**Background**

A school robotics team is entering an FRC season played with fabric balls on a slippery floor. Each robot tows a trailer, and points come from putting balls into an opponent's trailer. The team needs a ball-handling robot that collects, carries and throws. It will build one, and will maintain it between matches. It has a general school workshop for metal, wood, plastics and textiles, and local firms that cut, machine, mould, cast and coat.

**Goals**

- Pick up 229 mm balls from the floor and accept them by hand from above.
- Carry about 15 balls, 2 kg in all.
- Throw them forward into a trailer that stands against the front bumper.
- Go on collecting while the throw is held back.
- Drive at 2 m/s or more on a floor with friction of 0.06.
- Run for 0.1 h on one 12 V battery at an average of 600 W.

**Constraints**

- Plan 711 x 965 mm, either way round, and height 1,524 mm, without bumpers and hitch.
- Mass at most 54.43 kg, without battery, bumpers and hitch.
- Bumpers lie between 25 and 178 mm above the floor, cover two thirds of the frame's perimeter and guard both sides of every corner. The rules prescribe their section: a wooden backing 127 x 19 mm, two 63.5 mm foam tubes and cloth.
- The robot must survive a full-speed collision.
- The hitch is 178 mm long, centred 64 to 79 mm above the floor, with a 6.35 mm pin. It takes fore-and-aft knocks of 800 N.
- Wheels are the prescribed 152.4 mm low-grip type. Motors come from the rules' list, whose largest gives 337 W, 5,310 rpm and 2.42 N m at stall.
- The battery is 181 x 76 x 167 mm and 5.9 kg. Control units are prescribed.
- The frame is insulated from both battery poles.

---

### What the floor and the rules decide

I take 67 kg for the robot with battery and bumpers, and 69 kg with balls. The floor passes only 69 x 9.81 x 0.06 = 41 N, or 1.5 N m at the wheels of each side. Traction is scarce and motor power isn't, so the large motors are worth more in the thrower than in the drive.

A stop from 2.26 m/s over the whole 63.5 mm of foam is 40 m/s², about 4 g. It puts at least 2.7 kN on the frame (67 x 40), and I size brackets for 4 g. Foam never flattens wholly, so they have to be sized again for the peak that a bumper trial gives.

The frame is 706 x 953 mm, a perimeter of 3,320 mm. Bumpers may leave a third of it open, 1,107 mm. I split that between a ball mouth in front and the hitch behind, 547 mm each.

### Two lanes, wide side first

| Choice | Alternative | Why it loses |
|---|---|---|
| Long side in front | Short side in front | The drive takes 152 mm a side. A 711 mm front leaves 406 mm, less than two balls (458 mm) |
| Rollers every 120 mm up the back wall | Every 240 mm | Midway between two rollers a ball would be 14 mm clear of both, and would drop |
| One reel and motor per lane | One shared reel | A jam would stop both lanes, and neither could be held alone |
| One large motor per drive side | Two | One already gives 6 N m lasting, against the 1.5 N m at which the wheels slip |

A foam-covered nose and keel part the balls. Each half of the mouth is 242 mm wide and 250 mm high, for a 229 mm ball.

### The ball's way up

The finned intake roller, 76 mm across, has its underside 188 mm above the floor, so it presses a ball by 41 mm. Six foam rollers, 63.5 mm across, then roll it up the clear back wall. The gap is 189 mm: the squeeze is 40 mm at a roller and 24 mm between two.

The lower three rollers and the upper three have separate gearmotors. The lower set can go on filling while the upper set holds its balls. A curved hood carries each ball over the top roller toward the reels.

The hopper above takes balls by hand. Its short floor slopes 15 degrees and ends over the reels, whose backs stir the load. A loader's hand can reach them there at up to 720 rpm, so before release the hopper needs a sliding lid in two halves, still missing from the model, that stops reels and rollers as it opens. A hinged one would stand above the height limit. Its guides, latch and switches have to be worked out, and how fast reels and rollers run down has to be measured: if a hand is quicker, the lid must stay locked until they stand. Until then the hopper is loaded only with the main breaker off and the reels at rest.

### Throwing

Each reel has two plywood discs and three PVC rungs. The rungs' outside runs at a radius of 81 mm inside a ramp of radius 275 mm, a gap of 194 mm, so they squeeze a ball by 35 mm; the discs' rims press in by about 39 mm. At 720 rpm the rungs move at 6.1 m/s. A ball that the rungs roll along the fixed ramp goes at half that, 3 m/s, and leaves rising at 50 degrees. On the level that carries about 0.9 m (3² x sin 100° / 9.81), some 0.75 m past the bumper.

### Motors against loads

| Axis | Needed | Lasting / peak torque | Free speed |
|---|---|---|---|
| Drive, each side, 18.7:1 | 1.5 N m at wheel slip | 6 / 11.5 N m | 284 rpm |
| Reel, each, 7.4:1 | 0.2 N m to speed up a 0.13 kg ball, plus squeeze | 2.3 / 4.6 N m | 720 rpm |
| Lift and feeder, each, 17.5:1 | 0.12 N m to raise six balls, plus squeeze | 1 / 3.2 N m | 890 rpm |
| Intake, 16:1 | squeeze only | 0.7 / 2.5 N m | 975 rpm |

The squeeze losses have to be measured. The small motors' 20 A breakers pass the peak for a few seconds and open on a jam.

All four large motors share one gearbox design, 14:50 twice, so apart from the output shafts one set of spares serves them all. Its output bearing, 12.7 mm in the bore, would see about 0.7 kN if one wheel's chain took the drive's whole peak (344 N x 62/30), and the gear adds under 0.2 kN. Such a bearing is rated at about 5 kN.

The lift's chain runs 71 mm out from its gearmotor's face. A bushed block outside the post carries the shaft, so that the gearmotor's own bearing doesn't take that lever alone.

### Frame and hitch

The frame is 25.4 mm square tube with a 1.5 mm wall, 0.39 kg a metre, with 19 mm tube under the ramps and in the hopper's two top bars. Only the rear rail has a thicker wall. A knock of 800 N at the hitch bends it by 117 N m (400 N x 292 mm). With a 3.2 mm wall that is 80 MPa at the bolt holes. With 1.5 mm it would be 136 MPa, above the 110 MPa or so that 6061 keeps near a weld.

The tower and the reels' frame are welded separately and bolted together over 1.6 mm washers, which take up welding scatter. Sleeves inside the thin tubes keep the bolts from crushing them.

### Materials and processes for a single robot

With one robot to build, nothing repays a mould or a die. Shapes follow stock sections, flat blanks and simple bends.

| Pieces | Material | Process and what it asks |
|---|---|---|
| Frame tubes | 6063-T6; rear rail 6061-T6 | Sawn square, drilled, welded; bearing holes reamed in line after welding |
| Walls, ramps, hoods | Polycarbonate, 2 mm | Routed; curves bent hot over a form; rivet holes wide on the heads' side, for scatter |
| Deck | Polycarbonate, 6 mm | Routed in one set-up; insulates the electrics |
| Guards, tray, brackets | 5052-H32 | Laser-cut, bent at an inside radius of one thickness |
| Gearbox and bearing plates | 6061-T6 | Milled, seats bored from one side |
| Gearbox shafts | C45 | Output shafts turned, keyseated, ground; middle ones hexagon bar, turned at the ends |
| Roller and reel shafts, plate sprockets | 7075-T6 | Sawn, keyseated and ground; milled |
| Roller plugs, chain spreaders | HDPE | Turned; milled |
| Reel discs, bumper boards | Plywood | Routed |
| Rungs | PVC pipe | Sawn |

Wheels, motors, gears, chains, small sprockets, bearings, foam, electrics and fasteners are bought.

The mass limit sets four sizes. With roller plugs of 60 mm, bearing housings of 36 mm, rungs 3.4 mm thick and top bars of 25.4 mm the robot would weigh 54.3 kg, and the lid's 1.0 kg of polycarbonate would overrun the limit by 0.9 kg. Plugs of 44 mm save 0.52 kg, housings of 33 mm 0.22 kg, rungs 1.6 mm thick 0.18 kg and top bars of 19 mm 0.13 kg, together 1.05 kg. The plugs still stand 3 mm proud of their tubes, which keeps the foam from creeping off.

### Chains and wiring

Axles, gearmotors and reel plates slide in slots to tension their chains. The short chains between rollers have fixed centres, so a floating block between the runs takes up their slack.

The battery feeds a plug, then a 120 A breaker whose red button cuts everything, then the distribution board. The reel motors' leads climb the front uprights in spiral wrap. The camera's socket lies on battery minus, so the camera hangs on a nylon screw and washer.

### Building and servicing it

1. Weld the base and tower, ream the roller holes and paint the base.
2. Fit wheels, then rollers, each held between its posts while its shaft is pushed in.
3. Fit the deck with its electrics, the drives and the gearmotors.
4. Lower the reels' frame over the uprights and bolt it. Add ramps and reels.
5. Add hopper, hoods and walls, then wire it.
6. Weigh it, then fit battery, hitch and bumpers.

The battery lifts out through the right side, seen from the front. Bumpers come off by hand with wing screws.

### Check against the brief

| Target | Verdict |
|---|---|
| Floor pick-up, loading from above | Pick-up to be tested, mouth 21 mm higher than a ball; loading by hand missed until a lid stops the reels |
| 15 balls, 2 kg | To be tested with the lid closed; I estimate 11 in the hopper and 6 in the lifts |
| Throw into the trailer | To be tested; 3 m/s assumes free speed and no slip; the path has to be drawn against the trailer's rim |
| Collect while holding | To be tested; separate gearmotors allow it until the lower lift is full |
| 2 m/s | Not shown until the voltage is measured under load: at 12 V 2.26 m/s free, about 2.17 m/s at wheel slip; missed if the battery sags below about 11.1 V, and then the 15-tooth drive sprockets need more teeth |
| 0.1 h at 600 W | Met: 5 Ah, of the 8 Ah or so that an 18 Ah lead-acid battery gives at 50 A |
| Plan and height | Met: 707.6 x 953.4 x 1,500 mm over screw heads, of 711 x 965 x 1,524 mm; welding may add at most 3.4 mm to the depth; 24 mm of height are left for the lid |
| 54.43 kg | Not shown until it is weighed: I estimate 53.25 kg before the lid (54.3 - 1.05), 2 % under the limit. If the scales show more, the deck needs lightening holes. The lid's 650 x 650 x 2 mm of polycarbonate adds 1.0 kg, which leaves 0.18 kg for its guides, latch and switches; what they weigh isn't known until they are worked out |
| Bumper zone and cover | Met: about 31 to 161 mm (25 to 178 allowed), 67.0 % of the perimeter (66.7 needed), all corners |
| Collision | To be tested; board and rail share at least 2.7 kN. The outer rail's bending in a side hit has to be worked out first; it may need the rear rail's 3.2 mm wall, and the 0.5 kg that this adds on the two sides together must be saved elsewhere |
| Hitch | Met: 178 mm long, centre at 76 mm (64 to 79 allowed), pin 6.35 mm, 80 of 110 MPa in the rail at 800 N |
| Insulated frame | To be tested with a meter |
| Prescribed parts | Met for wheels (152.4 mm), large motors (337 W) and battery (181 x 76 x 167 mm); the 185 W motors and the control units have to be checked against the rules' lists |

Four weak spots remain:

- The mass margin is about 1.2 kg before the lid, and 0.18 kg once its polycarbonate is on. Any other late addition must replace something.
- There is no gate. A stopped reel holds its lane back, and the first ball of a burst leaves before the reel is at speed. Each lane needs one ahead of its reel, still to be drawn.
- A load at rest in the hopper may arch over the throat, most likely with grippy balls. If trials show it, the floor must be cut shorter.
- A ball has only 6 mm a side between the reel stands, and a squeezed ball bulges. If it rubs, the ramp must stand further from the reel.

design.py (build123d, millimetres) builds the pieces and their assembly, and ends with product, the parts list, where each made piece names the folder of its shop programs. Its other words: bodies: what moves as one, the first standing still; joins: how the copies of a body hold; joints: a tree, each at 0 in the pose drawn; couples: gears, screws, belts and cables; rolls: how it runs on the floor; cables: drawn only; order: each copy with the way it comes from, and how far; show: about six seconds of the product at work; along: threaded on before the wire is fixed; yearly: how many are made in a year; spec: the ratings, loads, sizes and flows of such a product; drives: what moves each axis; tools: tool points with their payload. Part 1 of 4:

FILE: design.py
import math

from build123d import *


SIDES = (-1, 1)
LOW = (Align.CENTER, Align.CENTER, Align.MIN)
CUT = Mode.SUBTRACT

# Stock
TUBE, SMALL_TUBE, WALL = 25.4, 19.05, 1.5  # 1 inch and 3/4 inch square tube
HALF = TUBE / 2
SHEET, PLATE = 2, 6
FOAM_D, FOAM_BORE = 63.5, 19  # pool noodle
FOAM_R = FOAM_D / 2
RIVET_D, RIVET_HOLE, VENT = 4.8, 5, 3
PANEL_HOLE = 6.2  # takes up the welded frame's scatter and the sheet's growth in the warm
M3_HOLE, M4_HOLE, M5_HOLE, M6_HOLE = 3.4, 4.5, 5.5, 6.6
PACKING = 1.6  # an M6 washer: the room left on each side where one welded frame bolts to another
SLEEVE_D, SLEEVE_WALL, SLEEVE_HOLE = 10, 1.8, 10.3  # keeps a bolt from crushing the tube that it crosses
SHAFT_D, SHAFT_PLAY, PRESS, KEY = 12.7, 0.02, 0.01, 3.175  # 1/2 inch shafts with 1/8 inch keys
KEY_TOP, KEY_LENGTH, SET_SCREW = 7.8, 14, 8
KEYWAY = (KEY_TOP + 0.1, 3.2)
KEY_FLOOR = KEY_TOP - KEY
BORE_LEAD_IN = 0.5

# Ball bearings of the inch R series: bore, outside, width, flange
R8, R6, WHEEL_BEARING = (12.7, 28.575, 7.94, 31.1), (9.525, 22.225, 7.14, 24.6), (9.525, 28.575, 9.525, 0)
FLANGE, LEAD_IN = 1.6, 0.4

# Roller chain, ANSI 35 and 25: pitch, roller, sprocket's thickness, width over the plates
CHAIN_35, CHAIN_25 = (9.525, 5.08, 4, 10), (6.35, 3.3, 2.5, 6.5)
SPROCKET_BOSS, SPROCKET_W, SET_SCREW_Z = 3, 17, 12.5
SPROCKET_KEY_Z = SPROCKET_W - KEY_LENGTH / 2 - 1
TEETH_35, TEETH_25 = SPROCKET_BOSS + CHAIN_35[2] / 2, SPROCKET_BOSS + CHAIN_25[2] / 2
PLATE_HALF = 0.45  # half the height of a link's plate, in pitches
AXLE_SLIDE, LIFT_SLIDE, REEL_SLIDE, BRACKET_SLIDE = 10, 6, 9, 10  # travel in the slots that tension the chains, a link or more of each

# Tower
TOWER_X, FRONT_Y, MOTOR_POST_Y, ROLLER_Y, REAR_Y = 337, -320, 26.5, 118, 326  # centre lines of the uprights
INSIDE, OUTSIDE, BACK = TOWER_X - HALF, TOWER_X + HALF, REAR_Y + HALF
FACE_Y = FRONT_Y - TUBE  # centre line of the tubes across the front
FACE = FACE_Y - HALF
HEIGHT, POST_TOP, UPRIGHT_TOP, REAR_RAIL_Z = 1500, 1498, 1238, 1467
DECK_RAIL_Z, MIDDLE_Z, SIDE_RAIL_Z, TOP_BAR_Z = 263, 718, 1085, (1371, 1419)
DECK_UNDER = DECK_RAIL_Z + HALF
DECK_TOP = DECK_UNDER + PLATE
MIDDLE_TOP = MIDDLE_Z + HALF
SPIGOT, SPIGOT_REACH, SPIGOT_RIVET_Z = 21, 36, 1258

# Base
AXLE_Z, OUTER_X, NOSE_Y, WHEEL_Y = 76.2, 464, -351, (-251, 233)
TAIL_Y = 330  # the rear rail stands out behind the uprights, so that their wall, rivets and ties stay inside the base's outline
BASE_TOP, BASE_SIDE, BASE_BACK = AXLE_Z + HALF, OUTER_X + HALF, TAIL_Y + HALF
REAR_RAIL_WALL = 3.2  # takes the trailer's knocks
OUTRIGGER_Y, GUARD_BOLTS = (-200, 0), (-50, 50)
KEEL_Z, KEEL_NOSE_Y, NOSE_POST_Z = 162, -172, (95, 215)

# Bumpers and hitch, to the game's rules
BOARD, BUMPER_H, BUMPER_Z, CLOTH = 19, 127, 96, 1
BUMPER_DEPTH = BOARD + FOAM_D
STUB_LENGTH, SIDE_LENGTH = 203, 790
STUB_BOLTS, SIDE_BOLTS = (-73, 55), (-120, 120)  # where a wing screw turns clear of rails, wheels and chains
STUB_X, SIDE_BUMPER_Y = BASE_SIDE - STUB_LENGTH / 2, NOSE_Y - HALF + SIDE_LENGTH / 2
SIDE_BOARD = BASE_BACK - NOSE_Y + HALF + CLOTH  # it ends with the frame, and foam fills the rear corner
SIDE_BOARD_Y, CORNER_FOAM = NOSE_Y - HALF + SIDE_BOARD / 2, SIDE_LENGTH - SIDE_BOARD
BUMPER_EDGE, BUMPER_END = 24, 10
SIDE_STAPLES, END_STAPLES = range(-315, 316, 90), range(-75, 76, 50)
TEE_NUT = (19, 1.5, 7.5, 11)  # flange, its thickness, barrel, length
HITCH_LENGTH, HITCH, HITCH_WALL, HITCH_BOLTS, HITCH_PIN = 178, 31.75, 3.2, (-45, 45), 6.35
HITCH_PIN_OUT, CLIP_WIRE = 19, 1.8
HITCH_CLIP_Z = -HITCH - 2  # under the pin's head
HITCH_PIN_Y = BASE_BACK + HITCH + HITCH_PIN_OUT

# Kit wheels
WHEEL_D, WHEEL_W, WHEEL_X, RIM_D, AXLE_D, AXLE_LENGTH = 152.4, 38, 356, 136, 9.525, 146
AXLE_HOLE, SPACER_D = 9.8, 15
INNER_AXLE_SLOTS, OUTER_AXLE_SLOTS = [[(near, AXLE_HOLE, y, AXLE_SLIDE) for y in WHEEL_Y] for near in (SPACER_D + 0.5, 16)]
BOLT_CIRCLE = 47.6  # the kit's six-bolt pattern
WHEEL_RECESS = 11  # room for the sprocket's nuts
SPROCKET_SPACERS, SPROCKET_BORE, WHEEL_TEETH, PINION_TEETH = (6, 20), 30, 22, 15

# Gearbox of the kit's pattern, 14:50 twice; z runs from its motor face to its output face
CASE, CASE_WALL, CASE_DEPTH, CASE_STEP, CASE_CORNER = (127, 152.4), 3.2, 38, 1.5, 6
CASE_BOLT = (51, 64)
MODULE, SMALL_TEETH, LARGE_TEETH, GEAR_W, GEAR_Z = 25.4 / 20, 14, 50, 9, (10, 20)  # stock gears of 20 DP
GEAR_CENTRES, MOTOR_AT, OUTPUT_AT = MODULE * (SMALL_TEETH + LARGE_TEETH) / 2, (-26, 0), (22, 0)
CLUSTER_AT = ((MOTOR_AT[0] + OUTPUT_AT[0]) / 2, math.sqrt(GEAR_CENTRES ** 2 - ((OUTPUT_AT[0] - MOTOR_AT[0]) / 2) ** 2))
CLUSTER_HEX, CLUSTER_JOURNAL, GEAR_BOSS = 9.525, R6[0] + PRESS / 2, 13  # 3/8 inch hexagon bar, cold drawn to h11, with k5 seats for its bearings
PINION_Z, RING_T = (GEAR_Z[0] - 0.5, GEAR_Z[0] + GEAR_W + 0.5), 0.3  # it slides on over its key, between two push-on rings
DOWEL, DOWEL_AT, STEP_PLAY = (6, 36), ((-52, 30), (52, -34)), 1  # the dowels align the plates, whatever the housing's extruded bore
ROOM = (PLATE + FLANGE + 0.2, CASE_DEPTH - PLATE - FLANGE - 0.2)  # between its bearings
OUTPUT_ENDS, OUTPUT_SHOULDER, ENCODER_SHAFT, ENCODER_H = (80, 66), 14, 6.35, 11  # for two sprockets and for one
OUTPUT_KEY, OUTPUT_TAIL = GEAR_Z[1] + 0.5, 2 - ENCODER_H - SHEET
ENCODER_D, ENCODER_PLATE, ENCODER_SCREWS = 22, (-14, 12, 21), ((-9, -16), (-9, 16))  # US Digital E4P, on a plate over the bearing's bore
CIM_D, CIM_LENGTH, CIM_PILOT, CIM_SCREWS, CIM_SHAFT, CIM_KEY = 63.5, 110, 19.05, 50.8, 8, 2  # CIM motor face
CIM_SHAFT_END, CIM_THREAD = 35.6, 4.83  # 10-32 UNF
SHAFT_POCKET = (14, 4.5)  # in the output plate, for the end of the motor's shaft
LIGHTENING, LIGHTENING_AT = (36, 4), ((-22, -52), (18, -50), (36, 38), (-28, 53))  # pockets inside both plates
DRIVE_Y, DRIVE_Z = -100, DECK_RAIL_Z + CASE_BOLT[0]
GUARD_W, GUARD_LEG_W, GUARD_TOP = 150, 110, (354, 416)  # its leg stands on the gearbox
GUARD_PATH = ((476, DECK_UNDER + SHEET / 2), (452, DECK_UNDER + SHEET / 2), (420, 394), GUARD_TOP, (GUARD_TOP[0], DRIVE_Z + CASE[0] / 2))
GUARD_WINDOW = (60, 76, 80)  # high, wide, up the slope

# Rollers
ROLLER_Z = tuple(232 + 120 * k for k in range(6))
DRIVEN = (3, 2)  # the rollers that the left and the right gearmotor turn
CHAINED = ((0, 1), (1, -1), (3, 1), (4, -1))  # chains from roller to roller: the lower one, the side
INTAKE_Y, INTAKE_Z, INTAKE_D = -70, 226, 76
ROLLER_TUBE, ROLLER_WALL, ROLLER_HALF, INTAKE_HALF = 38.1, 0.9, 288, 266
PLUG_D, PLUG_LENGTH, PLUG_SPIGOT, PIN_D, PIN_IN = 44, 30, 18, 4, 9
PLUG_FIT, PLUG_BORE, PLUG_FUNNEL = ROLLER_TUBE - 2 * ROLLER_WALL + 0.08, 12.8, 3  # the funnel finds the shaft's end inside the tube
PLUG_PIN, ROLLER_PIN = 10, 40  # one holds the plug in its tube, one on its shaft
HOUSING_D, HOUSING_LENGTH, INTAKE_HOUSING_LENGTH = 33, 40, 12
HOUSING_HOLE, HOUSING_BORE, HOUSING_FLOOR = 19, 16, 3  # the bore leaves the shaft room to bend
HOUSING_SPIGOT, HOUSING_REACH, HOUSING_SEAT = HOUSING_HOLE + 0.05, TUBE + 1, R8[1] - PRESS
COLLAR_X, COLLAR_W = OUTSIDE + HOUSING_LENGTH + FLANGE, 12
ROLLER_SHAFT_END, INTAKE_SHAFT_END, SHAFT_BORE = 409, 376, 7
SPREADER, SPREADER_Z = (42, 48, 16), 48  # a block between a roller chain's runs: high, wide, thick; above the lower roller
SPREADER_CORE, SPREADER_GROOVE, SPREADER_HOLES, SPREADER_HOLE = 38.8, 10, (-14.4, 14.4), 6  # the groove passes the pins and connecting link of ANSI 25 chain
LIFT_MOTOR_Z, LIFT_TEETH, ROLLER_TEETH = (ROLLER_Z[2] + ROLLER_Z[3]) / 2, 66, 18
P60, P60_SCREWS, P60_MOTOR = 38, 35, 57  # planetary gearmotor's face and motor length
LIFT_MOTOR_SCREWS = [LIFT_MOTOR_Z + s * P60_SCREWS / 2 for s in SIDES]
LIFT_GEARBOX, INTAKE_GEARBOX, P60_KEYSEAT = (62, 76), (48, 32), 26  # body, shaft
LIFT_MOTOR_SLOTS = [(w, w, z, LIFT_SLIDE) for w, z in [(13.5, LIFT_MOTOR_Z)] + [(M5_HOLE, z) for z in LIFT_MOTOR_SCREWS]]
STEADY, BUSH = (19.05, TUBE, 50), (15.875, 12.7, 19)  # a block that carries the gearmotor's shaft outside the post; its bush's seat, length, flange
INTAKE_MOTOR = (292, -15, 326)
INTAKE_SPROCKET_X = 300
ROLLER_KEY = COLLAR_X - 2  # where the open keyseats begin
HUB_D, HUB_FLANGE, HUB_BOSS, HUB_LENGTH, HUB_PILOT, HUB_SCREW_Z = 58, 7, 28, 19, (22, 2.4), 13
HUB_KEY_Z = HUB_LENGTH - KEY_LENGTH / 2 - 1
KEY_HOLES = [(0, s * P60_SCREWS / 2) for s in SIDES]  # through sprocket and hub, for the key that slackens the gearmotor's screws

# Reels and ramps
STAND_X, STAND_Y, STAND_TOP = (48, 314), (-230, -78), 1070
LANE_X, LANE_W = sum(STAND_X) / 2, 236
REEL_Y, REEL_Z, REEL_POSE = -150, 1048, (-45, 35)
DISC_D, DISC_T, DISC_GAP, RUNG_CIRCLE, DISC_HOLE = 210, 15, 128, 128, 26
GRIP_BAND_AT, REEL_TIES, REEL_TIE_TAIL = -12, (-52, -34, 10), 48
RUNG_D, RUNG_WALL, RUNG_SEAT, RUNG_ROD = 33.4, 1.6, 3, 180  # thin-walled 1 inch PVC pipe on M6 rod
REEL_SHAFT, REEL_TEETH, REEL_CHAIN_X = (-153, 165), 26, 312
REEL_SPROCKET_Z = REEL_CHAIN_X - LANE_X + TEETH_35
REEL_KEYS = [s * (DISC_GAP / 2 + DISC_T + HUB_KEY_Z) for s in SIDES] + [REEL_SPROCKET_Z - SPROCKET_KEY_Z]
REEL_GEARBOX = (STAND_Y[1] - CASE_BOLT[1], 801)
BEARING_PLATE_H = 44
RAMP_R, RAMP_LIP, RAMP_RISE, RAMP_TAIL, LANE_RIVETS = 275, 50, 20, 140, (-85, 85)
BEARER_R = RAMP_R + SHEET + SMALL_TUBE / 2
BEARER_ANGLES = [math.degrees(math.asin((y - REEL_Y) / BEARER_R)) for y in STAND_Y]
KICK_LENGTH, NARROW_W = 235, 200
APRON_ANGLE, APRON_FLANGE, APRON_FOOT = 44, 14, 4  # a clear apron props each ramp's lip on its kick strip
RAMP_RUNS = ((RAMP_R + SHEET / 2, RAMP_RISE + RAMP_LIP, 0),)
RAMP_RIVET_ANGLES = [*BEARER_ANGLES, -APRON_ANGLE]
RAMP_RIVETS = [math.radians(RAMP_RISE - a) * RAMP_RUNS[0][0] for a in RAMP_RIVET_ANGLES]
SPINE_Z, SPINE_Y = 1052, (-205, 50)
TURN_R, TURN_ANGLE, TURN_TAIL, TURN_RIVET, TURN_Z = 160, 65, 40, 22, 170  # the rear rail backs the guide when a ball presses on it
TURN_RUNS = ((TURN_R - SHEET / 2, TURN_ANGLE, 0),)
HOOD_R, HOOD_ANGLE, HOOD_RAIL_Z = BACK - ROLLER_Y - SHEET / 2, 58, 950  # concentric with the top roller, which drives a ball all round it
FOLD_R, HOOD_TIP, CHUTE_SLOPE, CHUTE_FLANGE = 1.5 * SHEET, 3, 35, 30  # from its tip the hood runs back up to the wall, as a chute for the hopper's balls
HOOD_SIN, HOOD_COS, CHUTE_SIN, CHUTE_COS = [f(math.radians(a)) for a in (HOOD_ANGLE, CHUTE_SLOPE) for f in (math.sin, math.cos)]
CHUTE = (HOOD_R * (1 - HOOD_COS) + HOOD_TIP * HOOD_SIN + FOLD_R * (2 * CHUTE_COS - HOOD_COS - 1)) / CHUTE_SIN
CHUTE_RIVET_Z = ROLLER_Z[-1] + (HOOD_R + FOLD_R) * HOOD_SIN + HOOD_TIP * HOOD_COS + 2 * FOLD_R * CHUTE_SIN + CHUTE * CHUTE_COS + CHUTE_FLANGE / 2
HOOD_RUNS = ((HOOD_R, HOOD_ANGLE, HOOD_TIP), (FOLD_R, -HOOD_ANGLE - CHUTE_SLOPE, CHUTE), (FOLD_R, CHUTE_SLOPE, CHUTE_FLANGE))
HOOD_RIVETS = (-TURN_RIVET, sum(r * math.radians(abs(angle)) + flat for r, angle, flat in HOOD_RUNS) - CHUTE_FLANGE / 2)
DIVIDER_Z, DIVIDER_NOTCH, DIVIDER_FLANGE = (965, 1260), (1030, 1131), 30  # parts the lanes from the spine to the rear wall
DIVIDER_PATH = ((STAND_Y[1] - HALF, SHEET / 2), (BACK - SHEET / 2, SHEET / 2), (BACK - SHEET / 2, DIVIDER_FLANGE))
DIVIDER_RIVET_Z, DIVIDER_WALL_RIVETS = (978, 1017), [(HALF + 18, z) for z in (985, 1112, 1240)]
GUIDE_RIVETS = [(s * LANE_X + v, z) for z in (TURN_Z + TURN_RIVET, ROLLER_Z[-1] - TURN_RIVET, CHUTE_RIVET_Z) for s in SIDES for v in LANE_RIVETS] + DIVIDER_WALL_RIVETS

# Hopper and camera
HOPPER_Z, HOPPER_SLOPE, UPPER_RAIL_AT, FLOOR_RIVETS = 1222, 15, 8, (45, 110)
HOPPER_RUN = (MOTOR_POST_Y - FRONT_Y) / math.cos(math.radians(HOPPER_SLOPE))
HOPPER_REAR_Z = HOPPER_Z - HOPPER_RUN * math.sin(math.radians(HOPPER_SLOPE))
FLOOR_RUN, FLOOR_FLANGES = (UPPER_RAIL_AT + HALF + SHEET, 130), (22, -18)  # it ends over the reels, whose backs stir the load
BRACE_X = INSIDE - PACKING - HALF
FLOOR_W, FLOOR_LIP_W = 2 * (BRACE_X + HALF - 1), 2 * (BRACE_X - HALF - 2)
FLOOR_PATH = ((FLOOR_RUN[0], FLOOR_FLANGES[0]), (FLOOR_RUN[0], SHEET / 2), (FLOOR_RUN[1], SHEET / 2), (FLOOR_RUN[1], FLOOR_FLANGES[1]))
TRIPOD = 6.35  # 1/4-20 UNC, ISO 1222
CAMERA_WASHER, CAMERA_SCREW = (18, 6.4, 1.6), 12.7  # both of nylon: the camera's socket lies on battery minus, and the frame must not
CAMERA, CAMERA_Y, CAMERA_TOP, CAMERA_BRACKET_W, CAMERA_RIVETS = (55, 34, 88), -311, 1181, 60, (-18, 18)
LAMP_Y, LAMP_THREAD, LAMP_RIVETS = -298, 22, (-12, 12)

# Where bolts cross the tubes, along each
FRONT_BOLTS, BRACKET_BOLTS = (-300, -100, 100, 300), (-275, -247)
BOLTED = {
    "Deck front tube": FRONT_BOLTS,
    "Middle front tube": FRONT_BOLTS,
    "Outer rail": [SIDE_BOARD_Y + v for v in SIDE_BOLTS],
    "Front tie": STUB_BOLTS,
    "Deck rear tube": BRACKET_BOLTS,
    "Motor post": (MIDDLE_Z, SIDE_RAIL_Z, HOPPER_REAR_Z),
    "Deck rail": [DRIVE_Y + s * CASE_BOLT[1] for s in SIDES],
    "Outrigger rail": [DRIVE_Y + v for v in GUARD_BOLTS],
    "Front upright": (MIDDLE_Z, SIDE_RAIL_Z, HOPPER_Z),
    "Middle side tube": (FRONT_Y, MOTOR_POST_Y),
    "Side rail": (FRONT_Y, MOTOR_POST_Y),
    "Stand post": [REEL_Z],
    "Gearbox post": [REEL_Z] + [REEL_GEARBOX[1] + s * CASE_BOLT[0] for s in SIDES],
    "Hopper brace": (0, HOPPER_RUN),
}

# Walls and guides
WALL_BOTTOM, REAR_WALL_BOTTOM, TRIM_W, TRIM_BOTTOM, LOW_RAIL_H = 196, 168, 22, 1150, 44
WALL_RIVET_Z, TOP_RIVET_Z, HOPPER_RIVET_Z = (292, 532, 772, 1000), 1488, 1270
TRIM_RIVETS = [(y, TOP_RIVET_Z) for y in (FRONT_Y, MOTOR_POST_Y, ROLLER_Y, REAR_Y)] + [(FRONT_Y, 1370), (MOTOR_POST_Y, TRIM_BOTTOM + 15), (ROLLER_Y, TRIM_BOTTOM + 15)]
REAR_RIVET_Z = (*WALL_RIVET_Z, 1215, HOPPER_RIVET_Z, TOP_RIVET_Z)
SIDE_RIVETS = [(ROLLER_Y, z) for z in WALL_RIVET_Z] + [(REAR_Y, z) for z in REAR_RIVET_Z[:-1]]
DECK_RIVET_X, EDGE_RIVET_X, CENTRE_RIVET_Z = (-210, -70, 70, 210), (-200, 200), range(292, 893, 120)
REAR_RIVETS = [(s * TOWER_X, z) for s in SIDES for z in REAR_RIVET_Z] + [(0, z) for z in CENTRE_RIVET_Z] + [(x, HOOD_RAIL_Z) for x in EDGE_RIVET_X]
POST_PAD_Z, FRONT_PAD_Z, SPINE_PAD_Y, KEEL_PAD_Y = 997, 955, -85, -55
POST_TIES, SPINE_TIES, KEEL_TIES, NOSE_TIES, FRONT_TIES = (-80, 50), (-100, 100), (-70, 45), (-40, 40), (-65, -24, 50)
GUIDE_Y, GUIDE_Z, GUIDE_TIE_Z = 228, (228, 890), (255, 550, 820)
TIE_W, TIE_T, TIE_SPAN = 4.8, 1, 30
CORNER_STRIP, CORNER_TIE_Z, TIE_MOUNT, TIE_MOUNT_Z, MOTOR_TIE_AT = (9, 1), (970, 1106), 25, 1162, -32
CORNER_STRIP_Z = (WALL_BOTTOM, HEIGHT - TRIM_W)
PAD_OFF, PAD_LENGTHS = HALF + FOAM_R, (150, 258)
WRAP_Z, WRAP_PITCH, WRAP_TURNS = 360, 27, 11
LEAD_TIE_Z, LEAD_ROOM = 950, 5.5  # holds the camera's leads to the reel stands

# Electrics: centre of each unit on the deck, and its screw holes
CRIO_AT, CRIO_HOLES = (-5, -290), ((-131, 0), (131, 0))
JAGUAR_AT, JAGUAR_HOLES = [(x, -284) for x in (-272, -190, 190, 272)], ((-32, 0), (32, 0))
VICTOR_AT, VICTOR_HOLES = ((-160, -182), (-95, -182), (-30, -182)), ((-23, -29), (23, 29))
SIDECAR_AT, SIDECAR_HOLES = (95, -182), ((-69, 0), (69, 0))
POWER_AT, POWER_HOLES = (-85, -72), ((-88, -47), (-88, 47), (88, -47), (88, 47))
RADIO_AT, RADIO_HOLES = (-262, -188), ((-44, 24), (44, 24))
BREAKER_AT, BREAKER_HOLES = (268, -185), ((-18, -29), (18, 29))
PLUG_AT, PLUG_HOLES = (275, -25), ((-24, -20), (24, -20))
BATTERY_AT, TRAY_HOLES = (125, -45), ((-100, -24), (-100, 24), (100, -24), (100, 24))
BATTERY, TRAY_LENGTH, TRAY_LIP, STRAP = (181, 76, 167), 217, 40, (25, 1.2)
TRAY_HALF, STRAP_SLOT = BATTERY[1] / 2 + 1.5 * SHEET, (STRAP[0] + 7, 5)
TRAY_PATH = ((-TRAY_HALF, TRAY_LIP), (-TRAY_HALF, SHEET / 2), (TRAY_HALF, SHEET / 2), (TRAY_HALF, TRAY_LIP))
STRAP_SLOTS = [(BATTERY_AT[0] + s * (BATTERY[0] + STRAP_SLOT[1]) / 2, BATTERY_AT[1]) for s in SIDES]
BRACKET_T, BRACKET_W, BRACKET_Y, BRACKET_AXIS = 4, 80, 2, INTAKE_MOTOR[2] - DECK_UNDER  # it stands on the deck's rear tube
BRACKET_FOOT = -INTAKE_MOTOR[0] - BRACKET_BOLTS[1] - 10
BRACKET_PATH = ((BRACKET_FOOT, BRACKET_T / 2), (BRACKET_T / 2, BRACKET_T / 2), (BRACKET_T / 2, BRACKET_AXIS + 27))
DECK_EAR, EAR_RIVET_Y = (OUTSIDE - 2, FRONT_Y + HALF + 2, DRIVE_Y - 28), (-280, -145)  # it rests on its rails ahead of the encoders
DECK_RIVETS = [(x, y) for x in DECK_RIVET_X for y in (FACE_Y, MOTOR_POST_Y)] + [(s * TOWER_X, y) for s in SIDES for y in EAR_RIVET_Y]
CHANNELS = tuple(-66 + 20 * k for k in range(7))
VICTOR_CHANNELS = CHANNELS[2:5]
FOOT = 4  # thickness of the units' feet
UNIT_SCREWS = [(x + u, y + v) for spots, holes in (
    ([CRIO_AT], CRIO_HOLES), (JAGUAR_AT, JAGUAR_HOLES), (VICTOR_AT, VICTOR_HOLES), ([SIDECAR_AT], SIDECAR_HOLES), ([POWER_AT], POWER_HOLES),
    ([RADIO_AT], RADIO_HOLES), ([BREAKER_AT], BREAKER_HOLES), ([PLUG_AT], PLUG_HOLES)) for x, y in spots for u, v in holes]
SHEET_SCREWS = [(BATTERY_AT[0] + u, BATTERY_AT[1] + v) for u, v in TRAY_HOLES]


# ---------------------------------------------------------------- Shared features

def polar(r, angle):
    return Vector(r * math.cos(math.radians(angle)), r * math.sin(math.radians(angle)))


def disc(d, z0, z1, mode=Mode.ADD, at=((0, 0),)):
    """Cylinders along z in the piece being built."""
    with Locations(*[(x, y, z0) for x, y, *_ in map(tuple, at)]):
        Cylinder(d / 2, z1 - z0, align=LOW, mode=mode)


def block(w, h, z0, z1, mode=Mode.ADD, at=((0, 0),)):
    """Boxes along z in the piece being built."""
    with Locations(*[(x, y, z0) for x, y in at]):
        Box(w, h, z1 - z0, align=LOW, mode=mode)


def cross_hole(d, z, r0, r1, angle=0):
    """A hole square to z, from r0 to r1 off the axis."""
    with Locations(Plane(polar(r0, angle) + (0, 0, z), z_dir=polar(1, angle))):
        Cylinder(d / 2, r1 - r0, align=LOW, mode=CUT)


def cross_slot(width, z, travel, x):
    """A slot along z in the tube's wall that begins at x."""
    with BuildSketch(Plane((x, 0, z), x_dir=(0, 0, 1), z_dir=(1, 0, 0))) as slot:
        SlotCenterToCenter(travel, width)
    extrude(slot.sketch, amount=WALL, mode=CUT)


def lead_in(d, z, way, size=BORE_LEAD_IN):
    """A chamfer at the mouth of a bore on the axis, in the face at z that looks that way."""
    with Locations(Plane((0, 0, z), z_dir=(0, 0, -way))):
        Cone(d / 2 + size, d / 2, size, align=LOW, mode=CUT)


def keyed_bore(z0, z1, screw_z=None):
    """A 1/2 inch bore with its keyway, and an M5 set screw's thread over the key."""
    disc(SHAFT_D, z0, z1, CUT)
    for z, way in zip((z0, z1), SIDES):
        lead_in(SHAFT_D, z, way)
    block(*KEYWAY, z0, z1, CUT, [(KEYWAY[0] / 2, 0)])
    if screw_z:
        cross_hole(5, screw_z, 0, 18)


def keyseat(z0, z1, width=KEY, floor=KEY_FLOOR):
    """An end-milled seat along the +x side of a shaft."""
    with BuildSketch(Plane((floor, 0, (z0 + z1) / 2), x_dir=(0, 0, 1), z_dir=(1, 0, 0))) as slot:
        SlotOverall(z1 - z0, width)
    extrude(slot.sketch, amount=5, mode=CUT)


def bearing_seat(d, at=(0, 0)):
    """A press seat through a plate, with a lead-in on top."""
    with Locations((*at, PLATE)):
        CounterSinkHole((d - PRESS) / 2, (d - PRESS) / 2 + LEAD_IN, counter_sink_angle=90)


def turned(*outline):
    """A solid of revolution about z from (diameter, z) corners."""
    with BuildPart() as piece:
        with BuildSketch(Plane.XZ):
            with BuildLine():
                Polyline(*[(d / 2, z) for d, z in outline], close=True)
            make_face()
        revolve(axis=Axis.Z)
    return piece.part


def sleeve(outer, bore, z0, z1):
    with BuildPart() as piece:
        with BuildSketch(Plane.XY.offset(z0)):
            Circle(outer / 2)
            Circle(bore / 2, mode=CUT)
        extrude(amount=z1 - z0)
    return piece.part


def square_tube(start, end, through=(), near=(), beside=(), bolted=(), across=(), slots=(), side=TUBE, wall=WALL):
    """A sawn tube along z. Holes are (diameter, z): through both walls along x, in the +x wall, in the +y wall, through with a sleeve's hole in the +x wall,
    or through along y. Slots are (width in the +x wall, width in the -x wall, z, travel)."""
    with BuildPart() as tube:
        with BuildSketch(Plane.XY.offset(start)):
            Rectangle(side, side)
            Rectangle(side - 2 * wall, side - 2 * wall, mode=CUT)
        extrude(amount=end - start)
        for d, z in (*through, *bolted):
            cross_hole(d, z, -side, side)
        for d, z in (*near, *[(SLEEVE_HOLE, z) for _, z in bolted]):
            cross_hole(d, z, 0, side)
        for d, z in beside:
            cross_hole(d, z, 0, side, 90)
        for d, z in across:
            cross_hole(d, z, -side, side, 90)
        for near_width, far_width, z, travel in slots:
            cross_slot(near_width, z, travel, side / 2 - wall)
            cross_slot(far_width, z, travel, -side / 2)
    return tube.part


def holes(d, stations):
    return [(d, z) for z in stations]


def angle_bar(leg, length, rivets=(), upright_rivets=(), wall=WALL):
    """A sawn angle along z, its corner on the axis, with rivet holes in the leg that lies along x and in the other."""
    with BuildPart() as bar:
        with BuildSketch():
            Polygon((0, 0), (leg, 0), (leg, wall), (wall, wall), (wall, leg), (0, leg), align=None)
        extrude(amount=length / 2, both=True)
        for mouth in [Plane((leg / 2, wall, z), z_dir=(0, 1, 0)) for z in rivets] + [Plane((wall, leg / 2, z), z_dir=(1, 0, 0)) for z in upright_rivets]:
            with Locations(mouth):
                Hole(RIVET_HOLE / 2)
    return bar.part


def flat_panel(outline, rivets=(), slots=(), notches=(), eyes=(), corner=3, hole=PANEL_HOLE):
    """A panel cut from sheet: outline corners, rivet holes, pairs of slots for cable ties, round notches, single slots for cable ties."""
    with BuildPart() as panel:
        with BuildSketch() as flat:
            with BuildLine():
                Polyline(*outline, close=True)
            make_face()
            if corner:
                fillet(flat.vertices(), corner)
            with Locations(*rivets):
                Circle(hole / 2, mode=CUT)
            if slots:
                with Locations(*[(u + s * (TIE_SPAN / 2 + 2), v) for u, v in slots for s in SIDES], *eyes):
                    Rectangle(4, TIE_W + 1.2, mode=CUT)
            if notches:
                with Locations(*[(u - HOUSING_D / 2, v) for u, v in notches]):
                    SlotCenterToCenter(HOUSING_D, HOUSING_D + 4, mode=CUT)
        extrude(amount=SHEET, dir=(0, 0, 1))
    return panel.part


def corners(u0, u1, v0, v1):
    return [(u0, v0), (u1, v0), (u1, v1), (u0, v1)]


def folded(path, width, t=SHEET):
    """A strip of sheet, bent at an inside radius of one thickness. path: the corners of its middle surface in x and z."""
    with BuildPart() as strip:
        with BuildSketch(Plane.XZ):
            with BuildLine() as middle:
                FilletPolyline(*path, radius=1.5 * t)
            add(Face(middle.wire().offset_2d(t / 2, kind=Kind.INTERSECTION)))
            for end, before in ((path[0], path[1]), (path[-1], path[-2])):
                way = Vector(end) - Vector(before)
                with Locations(Location(end, math.degrees(math.atan2(way.Y, way.X)))):
                    Rectangle(t, 2 * t, align=(Align.MIN, Align.CENTER), mode=CUT)
        extrude(amount=width / 2, both=True)
    return strip.part


def curved_sheet(width, tail, runs, rivets, hole=RIVET_HOLE):
    """A sheet with a flat tail along -x on z = 0, then runs of (middle radius, angle toward +z, flat that follows). rivets: pairs of holes, so far along from x = 0."""
    at, heading = Vector(0, SHEET / 2), 0
    with BuildPart() as sheet:
        with BuildLine(mode=Mode.PRIVATE) as middle:
            Line((-tail, SHEET / 2), at)
            for radius, angle, flat in runs:
                side = math.copysign(90, angle)
                arc = [at + polar(radius, heading + side) + polar(radius, heading - side + angle * f) for f in (0, 0.5, 1)]
                ThreePointArc(*arc)
                heading += angle
                at = arc[-1] + polar(flat, heading)
                if flat:
                    Line(arc[-1], at)
        path = Plane.XZ * middle.wire()
        with BuildSketch(Plane.YZ.offset(-tail)):
            Rectangle(width, SHEET, align=(Align.CENTER, Align.MIN))
        sweep(path=path)
        for along in [(tail + run) / path.length for run in rivets]:
            with Locations(*[Plane(path @ along + (0, v, 0), z_dir=(path % along).cross(Vector(0, 1, 0))) for v in LANE_RIVETS]):
                Cylinder(hole / 2, 2 * SHEET, mode=CUT)
    return sheet.part


def taut(wheels, grow=0):
    """The line of a band drawn tight round (x, y, radius) circles, given anticlockwise."""
    ring = [(Vector(x, y), r + grow) for x, y, r in wheels]
    normals = [math.degrees(math.atan2((b - a).Y, (b - a).X) - math.acos((ra - rb) / (b - a).length)) for (a, ra), (b, rb) in zip(ring, ring[1:] + ring[:1])]
    edges = []
    for k, (centre, r) in enumerate(ring):
        start, turn, (onward, onward_r) = normals[k - 1], (normals[k] - normals[k - 1]) % 360, ring[(k + 1) % len(ring)]
        if r:
            edges.append(Edge.make_three_point_arc(*[centre + polar(r, start + turn * f) for f in (0, 0.5, 1)]))
        edges.append(Edge.make_line(centre + polar(r, normals[k]), onward + polar(onward_r, normals[k])))
    return Wire(edges)


def pitch_radius(chain, teeth):
    return chain[0] / 2 / math.sin(math.pi / teeth)


def tip_radius(chain, teeth):
    return pitch_radius(chain, teeth) + 0.25 * chain[0]


def tooth_gap(chain, teeth):
    """An ANSI B29.1 roller seat on +x with straight flanks: its floor, and the start and end of one flank."""
    r, seat, opening = pitch_radius(chain, teeth), chain[1] / 2 + 0.06, 25 + 180 / teeth
    lip = Vector(r, 0) + polar(seat, 90 + opening)
    return Vector(r - seat, 0), lip, lip + polar(chain[0] * 0.62, opening)


def sprocket_outline(chain, teeth):
    floor, lip, tip = tooth_gap(chain, teeth)
    with BuildSketch() as gap:
        with BuildLine():
            ThreePointArc(lip, floor, (lip.X, -lip.Y))
            Polyline(lip, tip, (tip.X, -tip.Y), (lip.X, -lip.Y))
        make_face()
    with BuildSketch() as outline:
        Circle(tip_radius(chain, teeth))
        with PolarLocations(0, teeth):
            add(gap.sketch, mode=CUT)
    return outline.sketch


def gear_outline(teeth):
    """Involute teeth of 20 degrees with 0.1 of backlash in a pair, one tooth on +x."""
    # Each flank is an arc through three points of the involute, and radial inside the base circle
    r = MODULE * teeth / 2
    base, root, tip = r * math.cos(math.radians(20)), r - 1.25 * MODULE, r + MODULE
    involute = lambda radius: math.tan(a := math.acos(min(base / radius, 1))) - a
    half = lambda radius: math.degrees((math.pi / 2 * MODULE - 0.05) / (2 * r) + involute(r) - involute(radius))
    edges = []
    for k in range(teeth):
        at = 360 * k / teeth
        rise, fall = [[polar(radius, at + s * half(radius)) for radius in (root, max(root, base), r, tip)] for s in SIDES]
        edges += [Edge.make_three_point_arc(*rise[1:]), Edge.make_line(rise[3], fall[3]), Edge.make_three_point_arc(*fall[:0:-1]),
                  Edge.make_line(fall[0], polar(root, at + 360 / teeth - half(root)))]
        edges += [Edge.make_line(*flank[:2]) for flank in (rise, fall) if base > root]
    return Face(Wire(edges))


# ---------------------------------------------------------------- Chassis

def make_inner_rail():
    # The axle spacers pass the outer wall and bear on the inner one
    return square_tube(NOSE_Y + HALF, TAIL_Y - HALF, slots=INNER_AXLE_SLOTS)


def make_outer_rail():
    # The axle bolts' heads pass the outer wall, so that the bumper lies flat
    return square_tube(NOSE_Y + HALF, TAIL_Y - HALF, slots=OUTER_AXLE_SLOTS, bolted=holes(M6_HOLE, BOLTED["Outer rail"]))


def make_front_tie():
    return square_tube(-STUB_LENGTH / 2, STUB_LENGTH / 2, bolted=holes(M6_HOLE, BOLTED["Front tie"]))


def make_rear_rail():
    return square_tube(-BASE_SIDE, BASE_SIDE, through=holes(M6_HOLE, [s * (STUB_X + v) for s in SIDES for v in STUB_BOLTS] + [*HITCH_BOLTS]), wall=REAR_RAIL_WALL)


def make_front_upright():
    return square_tube(BASE_TOP, UPRIGHT_TOP, bolted=holes(M6_HOLE, BOLTED["Front upright"]))


def make_motor_post():
    # Gearmotor and steady block both bear on the tube's whole width, so their screws need no sleeves
    return square_tube(BASE_TOP, POST_TOP, slots=LIFT_MOTOR_SLOTS, bolted=holes(M6_HOLE, BOLTED["Motor post"]),
                       near=holes(RIVET_HOLE, [z for y, z in TRIM_RIVETS if y == MOTOR_POST_Y]))


def make_roller_post():
    return square_tube(BASE_TOP, POST_TOP, through=holes(HOUSING_HOLE, ROLLER_Z), near=holes(RIVET_HOLE, [z for y, z in TRIM_RIVETS + SIDE_RIVETS if y == ROLLER_Y]))


def make_post_bridge():
    # Takes the lift chain's pull between motor post and roller post; its welds are dressed flush at the sides
    return square_tube(MOTOR_POST_Y + HALF, ROLLER_Y - HALF, near=[(VENT, (MOTOR_POST_Y + ROLLER_Y) / 2)])


def make_rear_upright():
    # It stands across the seam of rear rail and inner rail, which is dressed flush under it
    return square_tube(BASE_TOP, POST_TOP, near=holes(RIVET_HOLE, REAR_RIVET_Z), beside=holes(RIVET_HOLE, REAR_RIVET_Z))


def make_rear_cross_rail():
    return square_tube(-INSIDE, INSIDE, near=holes(RIVET_HOLE, EDGE_RIVET_X))


def make_rear_centre_post():
    # Backs the rear wall between the lanes, where the rollers squeeze the balls against it
    return square_tube(BASE_TOP, HOOD_RAIL_Z - HALF, near=holes(RIVET_HOLE, CENTRE_RIVET_Z))


def make_intake_post():
    return square_tube(BASE_TOP, DECK_RAIL_Z - HALF, through=[(HOUSING_HOLE, INTAKE_Z)])


def make_deck_rail():
    return square_tube(FRONT_Y + HALF, MOTOR_POST_Y - HALF, bolted=holes(M5_HOLE, BOLTED["Deck rail"]), across=holes(RIVET_HOLE, EAR_RIVET_Y))


def make_deck_front_tube():
    return square_tube(-OUTSIDE, OUTSIDE, bolted=holes(M5_HOLE, FRONT_BOLTS), beside=holes(RIVET_HOLE, DECK_RIVET_X))


def make_deck_rear_tube():
    return square_tube(-INSIDE, INSIDE, near=holes(RIVET_HOLE, DECK_RIVET_X), bolted=holes(M5_HOLE, BRACKET_BOLTS))


def make_outrigger_leg():
    return square_tube(BASE_TOP, DECK_RAIL_Z - HALF, near=[(VENT, 120)])


def make_outrigger_rail():
    return square_tube(OUTRIGGER_Y[0] - HALF, OUTRIGGER_Y[1] + HALF, bolted=holes(M5_HOLE, BOLTED["Outrigger rail"]))


def make_outrigger_tie():
    return square_tube(OUTSIDE, OUTER_X - HALF, near=[(VENT, 400)])


def make_keel_hanger():
    return square_tube(KEEL_Z + HALF, DECK_RAIL_Z - HALF, near=[(VENT, 212)])


def make_keel():
    return square_tube(KEEL_NOSE_Y + HALF, MOTOR_POST_Y + HALF)


def make_nose_post():
    return square_tube(*NOSE_POST_Z)


def make_crush_sleeve():
    return sleeve(SLEEVE_D, SLEEVE_D - 2 * SLEEVE_WALL, WALL - HALF, HALF)


def make_deck():
    with BuildPart() as deck:
        with BuildSketch() as outline:
            with Locations((0, (FACE + 1 + MOTOR_POST_Y + HALF) / 2)):
                Rectangle(2 * INSIDE - 8, MOTOR_POST_Y + HALF - FACE - 1)
            with Locations((0, sum(DECK_EAR[1:]) / 2)):
                Rectangle(2 * DECK_EAR[0], DECK_EAR[2] - DECK_EAR[1])
            with Locations((-INSIDE, -42)):
                Rectangle(52, 80, mode=CUT)  # way for the intake chain
            with Locations((-INTAKE_MOTOR[0], BRACKET_Y)):
                Rectangle(2 * (5 - BRACKET_FOOT), BRACKET_W + BRACKET_SLIDE + 6, mode=CUT)  # room for the intake motor's bracket
            fillet(outline.vertices(), 5)
            with Locations(*DECK_RIVETS):
                Circle(PANEL_HOLE / 2, mode=CUT)
            with Locations(*UNIT_SCREWS, *SHEET_SCREWS):
                Circle(M4_HOLE / 2, mode=CUT)
            with Locations(*STRAP_SLOTS):
                SlotOverall(*STRAP_SLOT, rotation=90, mode=CUT)
        extrude(amount=PLATE)
    return deck.part


# ---------------------------------------------------------------- Middle frame and reel stands

def make_middle_front_tube():
    kick = [s * LANE_X + v for s in SIDES for v in LANE_RIVETS]
    return square_tube(-OUTSIDE - PACKING - TUBE, OUTSIDE + PACKING + TUBE, bolted=holes(M5_HOLE, FRONT_BOLTS), beside=holes(RIVET_HOLE, kick + [*LAMP_RIVETS]))


def make_middle_side_tube():
    return square_tube(FRONT_Y - HALF, MOTOR_POST_Y + HALF, bolted=holes(M6_HOLE, BOLTED["Middle side tube"]))


def make_side_rail():
    return square_tube(FRONT_Y - HALF, MOTOR_POST_Y + HALF, bolted=holes(M6_HOLE, BOLTED["Side rail"]))


def make_middle_cross_tube():
    return square_tube(-OUTSIDE - PACKING, OUTSIDE + PACKING, near=[(VENT, 0)])


def make_stand_post():
    return square_tube(MIDDLE_TOP, STAND_TOP, bolted=holes(M5_HOLE, BOLTED["Stand post"]))


def make_gearbox_post():
    return square_tube(MIDDLE_TOP, STAND_TOP, bolted=holes(M5_HOLE, BOLTED["Gearbox post"]))


def make_ramp_bearer():
    reach = (STAND_X[1] - STAND_X[0] - TUBE) / 2
    return square_tube(-reach, reach, near=holes(RIVET_HOLE, LANE_RIVETS), side=SMALL_TUBE)


def make_spine_post():
    return square_tube(MIDDLE_TOP, SPINE_Z - HALF, near=holes(RIVET_HOLE, DIVIDER_RIVET_Z))


def make_spine():
    return square_tube(*SPINE_Y)


def make_kick_strip():
    return angle_bar(TUBE, KICK_LENGTH, LANE_RIVETS, LANE_RIVETS)


def make_ramp():
    return curved_sheet(LANE_W, RAMP_TAIL, RAMP_RUNS, RAMP_RIVETS, PANEL_HOLE)


def apron_path():
    """x runs rearward from the kick strip's upright leg, z up from the middle frame: foot, knee, rivet under the ramp, end of the flange."""
    rivet = Vector(REEL_Y - FACE - WALL, REEL_Z - MIDDLE_TOP) + polar(RAMP_R + 1.5 * SHEET, -90 - APRON_ANGLE)
    down = polar(1, -APRON_ANGLE)
    knee = rivet - down * ((rivet.X - SHEET / 2) / down.X)
    return [(p.X, p.Y) for p in (Vector(SHEET / 2, APRON_FOOT), knee, rivet, rivet + down * APRON_FLANGE)]


def make_ramp_apron():
    # The rivets' blind ends bear on it, so its holes are the close ones of ISO 15977
    foot, knee, rivet, end = apron_path()
    with BuildPart() as apron:
        add(folded((foot, knee, end), NARROW_W))
        for (x, z), normal in (((foot[0], HALF), polar(1, 0)), (rivet, polar(1, 90 - APRON_ANGLE))):
            with Locations(*[Plane((x, v, z), z_dir=(normal.X, 0, normal.Y)) for v in LANE_RIVETS]):
                Cylinder(RIVET_HOLE / 2, 2 * SHEET, mode=CUT)
    return apron.part


def make_turn_guide():
    return curved_sheet(NARROW_W, TURN_TAIL, TURN_RUNS, [-TURN_RIVET])


def make_hood():
    return curved_sheet(LANE_W, TURN_TAIL, HOOD_RUNS, HOOD_RIVETS)


def make_lane_divider():
    # x runs rearward and y up; the notch takes the spine and its foam
    middle, high, front = sum(DIVIDER_Z) / 2, DIVIDER_Z[1] - DIVIDER_Z[0], DIVIDER_PATH[0][0]
    with BuildPart() as divider:
        add(folded(DIVIDER_PATH, high))
        with BuildSketch():
            with Locations((front, sum(DIVIDER_NOTCH) / 2 - middle)):
                RectangleRounded(2 * (SPINE_Y[1] + 2 - front), DIVIDER_NOTCH[1] - DIVIDER_NOTCH[0], 5)
            with Locations((front, high / 2)):
                RegularPolygon(40, 4)
            with Locations(*[(STAND_Y[1], z - middle) for z in DIVIDER_RIVET_Z]):
                Circle(PANEL_HOLE / 2)
        extrude(amount=SHEET, mode=CUT)
        with Locations(*[Plane((BACK, z - middle, x - HALF), z_dir=(1, 0, 0)) for x, z in DIVIDER_WALL_RIVETS]):
            Hole(RIVET_HOLE / 2, SHEET)
    return divider.part


def make_lamp_plate():
    with BuildPart() as plate:
        with BuildSketch():
            with Locations((0, (FACE + LAMP_Y + 22) / 2)):
                RectangleRounded(44, LAMP_Y + 22 - FACE, 4)
            with Locations((0, LAMP_Y)):
                Circle(LAMP_THREAD / 2 + 0.25, mode=CUT)  # 22 mm panel device, IEC 60947-5-1
            with Locations(*[(x, FACE_Y) for x in LAMP_RIVETS]):
                Circle(RIVET_HOLE / 2, mode=CUT)
        extrude(amount=SHEET)
    return plate.part


# ---------------------------------------------------------------- Hopper, top frame and walls

def make_hopper_brace():
    return square_tube(-HALF, HOPPER_RUN + HALF, bolted=holes(M6_HOLE, BOLTED["Hopper brace"]), beside=holes(RIVET_HOLE, FLOOR_RIVETS))


def make_upper_rail():
    return square_tube(-BRACE_X - HALF, BRACE_X + HALF, near=holes(RIVET_HOLE, CAMERA_RIVETS))


def make_hopper_floor():
    # x runs rearward down the slope; the rear flange hangs between the braces
    with BuildPart() as floor:
        add(folded(FLOOR_PATH, FLOOR_W))
        block(6 * SHEET, FLOOR_W - FLOOR_LIP_W, FLOOR_FLANGES[1], SHEET, CUT, [(FLOOR_RUN[1], s * FLOOR_W / 2) for s in SIDES])
        disc(PANEL_HOLE, 0, SHEET, CUT, [(v, s * BRACE_X) for s in SIDES for v in FLOOR_RIVETS])
    return floor.part


def camera_path():
    """x runs rearward from the camera's screw; the upper leg lies on the upper rail's front, and ends 11 above its rivets."""
    lean = polar(1, 90 - HOPPER_SLOPE)
    rivet = Vector(FRONT_Y - CAMERA_Y, HOPPER_Z - CAMERA_TOP) + polar(UPPER_RAIL_AT - HALF - SHEET / 2, -HOPPER_SLOPE) + lean * TUBE
    knee = rivet - lean * ((rivet.Y - SHEET / 2) / lean.Y)
    return [(p.X, p.Y) for p in (Vector(20, SHEET / 2), knee, rivet + lean * 11)]


def make_camera_bracket():
    _, knee, top = map(Vector, camera_path())
    lean = (top - knee).normalized()
    rivet = top - lean * 11
    with BuildPart() as bracket:
        add(folded(camera_path(), CAMERA_BRACKET_W))
        disc(M6_HOLE, 0, SHEET, CUT)
        with Locations(*[Plane((rivet.X, v, rivet.Y), z_dir=(lean.Y, 0, -lean.X)) for v in CAMERA_RIVETS]):
            Hole(RIVET_HOLE / 2, SHEET)
        with Locations(Plane(((rivet.X + knee.X) / 2, 0, (rivet.Y + knee.Y) / 2), x_dir=(0, 1, 0), z_dir=(lean.Y, 0, -lean.X))):
            Box(36, 26, 2 * SHEET, mode=CUT)
    return bracket.part


def make_top_post():
    return square_tube(UPRIGHT_TOP, HEIGHT, near=holes(RIVET_HOLE, [SPIGOT_RIVET_Z] + [z for y, z in TRIM_RIVETS if y == FRONT_Y]))


def make_top_spigot():
    return square_tube(UPRIGHT_TOP - SPIGOT_REACH, UPRIGHT_TOP + SPIGOT_REACH, through=[(SLEEVE_HOLE, HOPPER_Z)], near=[(RIVET_HOLE, SPIGOT_RIVET_Z)], side=SPIGOT)


def make_top_bar():
    return square_tube(-INSIDE, INSIDE, near=[(VENT, 0)], side=SMALL_TUBE)


def make_rear_edge_strip():
    return angle_bar(SMALL_TUBE, 2 * INSIDE - 12, EDGE_RIVET_X)


def make_top_trim():
    front, post, knee, rear = FRONT_Y - HALF, FRONT_Y + HALF, MOTOR_POST_Y - HALF, ROLLER_Y + HALF
    return flat_panel([(front, UPRIGHT_TOP), (post, UPRIGHT_TOP), (knee, TRIM_BOTTOM), (rear, TRIM_BOTTOM), (rear, UPRIGHT_TOP), (knee, UPRIGHT_TOP),
                       (knee, TRIM_BOTTOM + TRIM_W), (post, UPRIGHT_TOP + TRIM_W), (post, HEIGHT - TRIM_W), (BACK, HEIGHT - TRIM_W), (BACK, HEIGHT), (front, HEIGHT)],
                      TRIM_RIVETS + [(FRONT_Y, SPIGOT_RIVET_Z)])


def make_hopper_wall():
    front, step = FRONT_Y - HALF, ROLLER_Y - HALF - 1
    return flat_panel([(front, UPRIGHT_TOP), (FRONT_Y + HALF, UPRIGHT_TOP), (MOTOR_POST_Y - HALF, TRIM_BOTTOM), (step, TRIM_BOTTOM), (step, UPRIGHT_TOP),
                       (BACK, UPRIGHT_TOP), (BACK, HEIGHT), (front, HEIGHT)], [*TRIM_RIVETS[:-1], SIDE_RIVETS[-1], (FRONT_Y, SPIGOT_RIVET_Z)])

def make_side_wall():
    return flat_panel(corners(ROLLER_Y - HALF, BACK, WALL_BOTTOM, UPRIGHT_TOP - 2), [*SIDE_RIVETS[:-1], TRIM_RIVETS[-1]],
                      slots=[(GUIDE_Y, z) for z in GUIDE_TIE_Z], notches=[(ROLLER_Y, z) for z in ROLLER_Z],
                      eyes=[(ROLLER_Y + HALF + 1.8, ROLLER_Z[k] + SPREADER_Z) for k, _ in CHAINED] + [(REAR_Y - HALF - 1.8, z) for z in CORNER_TIE_Z])


def make_rear_wall():
    return flat_panel(corners(-OUTSIDE, OUTSIDE, REAR_WALL_BOTTOM, HEIGHT), REAR_RIVETS + GUIDE_RIVETS, slots=[(0, z) for z in GUIDE_TIE_Z],
                      eyes=[(s * (INSIDE - 1.8), z) for s in SIDES for z in CORNER_TIE_Z])


def make_front_wall():
    return flat_panel(corners(-OUTSIDE, OUTSIDE, DECK_RAIL_Z - HALF, MIDDLE_TOP), [(x, z) for x in FRONT_BOLTS for z in (DECK_RAIL_Z, MIDDLE_Z)])


def make_low_front_rail():
    bottom, notch, end = DECK_RAIL_Z - HALF, INSIDE - 4, OUTSIDE + 4
    half = [(notch, bottom), (notch, DECK_UNDER), (OUTSIDE - 3, DECK_UNDER), (OUTSIDE - 3, bottom), (end, bottom), (end, bottom + LOW_RAIL_H)]
    return flat_panel(half + [(-x, z) for x, z in half[::-1]], [(x, DECK_RAIL_Z) for x in FRONT_BOLTS], corner=2)


# ---------------------------------------------------------------- Gearboxes and drive

def case_bolts():
    return [(s * CASE_BOLT[0], t * CASE_BOLT[1]) for s in SIDES for t in SIDES]


def make_gearbox_housing():
    with BuildPart() as housing:
        with BuildSketch(Plane.XY.offset(PLATE - CASE_STEP)):
            RectangleRounded(*CASE, CASE_CORNER)
            RectangleRounded(CASE[0] - 2 * CASE_WALL, CASE[1] - 2 * CASE_WALL, CASE_CORNER - CASE_WALL, mode=CUT)
        extrude(amount=CASE_DEPTH - 2 * (PLATE - CASE_STEP))
    return housing.part


def gearbox_plate(seats, plain):
    """A cover whose step enters the housing. seats: (bearing's outside diameter, place); plain: other holes, (diameter, depth, place)."""
    with BuildPart() as plate:
        with BuildSketch():
            RectangleRounded(*CASE, CASE_CORNER)
        extrude(amount=PLATE - CASE_STEP)
        with BuildSketch():
            RectangleRounded(*[size - 2 * (CASE_WALL + STEP_PLAY) for size in CASE], 4)
        extrude(amount=PLATE)
        disc(M5_HOLE, 0, PLATE, CUT, case_bolts())
        for d, at in seats:
            bearing_seat(d, at)
        for d, depth, at in plain:
            disc(d, PLATE - depth, PLATE, CUT, [at])
    return plate.part


def encoder_screws():
    return [(OUTPUT_AT[0] + u, OUTPUT_AT[1] + v) for u, v in ENCODER_SCREWS]


def make_gearbox_motor_plate():
    screws = [(M5_HOLE, PLATE, (MOTOR_AT[0], s * CIM_SCREWS / 2)) for s in SIDES] + [(3, PLATE, at) for at in encoder_screws()]
    dowels = [(DOWEL[0] - PRESS, PLATE, at) for at in DOWEL_AT]
    return gearbox_plate([(R6[1], CLUSTER_AT), (R6[1], OUTPUT_AT)], [(CIM_PILOT + 0.05, PLATE, MOTOR_AT), *screws, *dowels, *[(*LIGHTENING, at) for at in LIGHTENING_AT]])


def make_gearbox_output_plate():
    dowels = [(DOWEL[0] + SHAFT_PLAY, PLATE, (x, -y)) for x, y in DOWEL_AT]
    return gearbox_plate([(R6[1], (CLUSTER_AT[0], -CLUSTER_AT[1])), (R8[1], OUTPUT_AT)], [(*SHAFT_POCKET, MOTOR_AT), *dowels, *[(*LIGHTENING, (x, -y)) for x, y in LIGHTENING_AT]])


def make_encoder_plate():
    back, front, half = ENCODER_PLATE
    with BuildPart() as plate:
        with BuildSketch():
            with Locations(((back + front) / 2, 0)):
                RectangleRounded(front - back, 2 * half, 4)
            Circle(ENCODER_SHAFT / 2 + 1, mode=CUT)
            with Locations(*ENCODER_SCREWS):
                Circle(M3_HOLE / 2, mode=CUT)
        extrude(amount=SHEET)
    return plate.part


def make_cluster_shaft():
    with BuildPart() as rod:
        hexagon(CLUSTER_HEX, *ROOM)
        for shoulder, tip, way in zip(ROOM, (1, CASE_DEPTH - 1), SIDES):
            add(turned((0, shoulder), (CLUSTER_JOURNAL, shoulder), (CLUSTER_JOURNAL, tip - way * 0.5), (CLUSTER_JOURNAL - 1, tip), (0, tip)))
    return rod.part


def output_shaft(end):
    back, small, large = OUTPUT_TAIL, R6[0] - SHAFT_PLAY, SHAFT_D - SHAFT_PLAY
    with BuildPart() as shaft:
        add(turned((0, back), (ENCODER_SHAFT - 1, back), (ENCODER_SHAFT, back + 0.5), (ENCODER_SHAFT, 0.5), (small - 1, 0.5), (small, 1), (small, ROOM[0]),
                   (OUTPUT_SHOULDER, ROOM[0]), (OUTPUT_SHOULDER, GEAR_Z[1]), (large, GEAR_Z[1]), (large, end - 0.5), (large - 1, end), (0, end)))
        keyseat(OUTPUT_KEY, end + KEY)
    return shaft.part


def make_gearbox_shaft():
    return output_shaft(OUTPUT_ENDS[0])


def make_reel_gearbox_shaft():
    return output_shaft(OUTPUT_ENDS[1])


def plate_sprocket(chain, teeth, bore, more=()):
    with BuildPart() as sprocket:
        extrude(sprocket_outline(chain, teeth), amount=chain[2])
        disc(bore, 0, chain[2], CUT)
        disc(M5_HOLE, 0, chain[2], CUT, [*bolt_circle(), *more])
    return sprocket.part


def bolt_circle(count=6, start=0):
    return [polar(BOLT_CIRCLE / 2, start + 360 * k / count) for k in range(count)]


def make_wheel_sprocket():
    return plate_sprocket(CHAIN_35, WHEEL_TEETH, SPROCKET_BORE)


def sprocket_spacer(length):
    with BuildPart() as spacer:
        add(sleeve(57, SPROCKET_BORE, 0, length))
        disc(M5_HOLE, 0, length, CUT, bolt_circle())
    return spacer.part


def make_front_sprocket_spacer():
    return sprocket_spacer(SPROCKET_SPACERS[0])


def make_rear_sprocket_spacer():
    return sprocket_spacer(SPROCKET_SPACERS[1])


def make_inner_axle_spacer():
    return sleeve(SPACER_D, AXLE_HOLE, INSIDE + WALL - WHEEL_X, 0)


def make_centre_axle_spacer():
    return sleeve(SPACER_D, AXLE_HOLE, WHEEL_BEARING[2], WHEEL_W - WHEEL_BEARING[2])


def make_outer_axle_spacer():
    # At fitting it is faced to the gap that the welded rails leave; drawn at the nominal length
    return sleeve(SPACER_D, AXLE_HOLE, WHEEL_W, OUTER_X - HALF - WHEEL_X)


def make_drive_guard():
    toe, knee, tip = (Vector(p) for p in GUARD_PATH[1:4])
    slope, roof = (knee - toe).normalized(), (tip - knee).normalized()
    with BuildPart() as guard:
        add(folded(GUARD_PATH, GUARD_W))
        with BuildSketch(Plane((toe.X, 0, toe.Y), x_dir=(slope.X, 0, slope.Y), z_dir=(slope.Y, 0, -slope.X))):
            with Locations((GUARD_WINDOW[2], 0)):
                SlotOverall(GUARD_WINDOW[1], GUARD_WINDOW[0], rotation=90)
        extrude(amount=SHEET, both=True, mode=CUT)
        with BuildSketch(Plane((tip.X, 0, tip.Y), x_dir=(roof.X, 0, roof.Y), z_dir=(roof.Y, 0, -roof.X))):
            for s in SIDES:
                Polygon(*[(-16, s * GUARD_LEG_W / 2), (SHEET, s * GUARD_LEG_W / 2), (SHEET, s * GUARD_W / 2), (10 - (tip - knee).length, s * GUARD_W / 2)][::s], align=None)
        extrude(amount=(Vector(GUARD_PATH[-1]) - tip).length, both=True, mode=CUT)
        disc(M5_HOLE, DECK_UNDER, DECK_UNDER + SHEET, CUT, [(OUTER_X, v) for v in GUARD_BOLTS])
    return guard.part
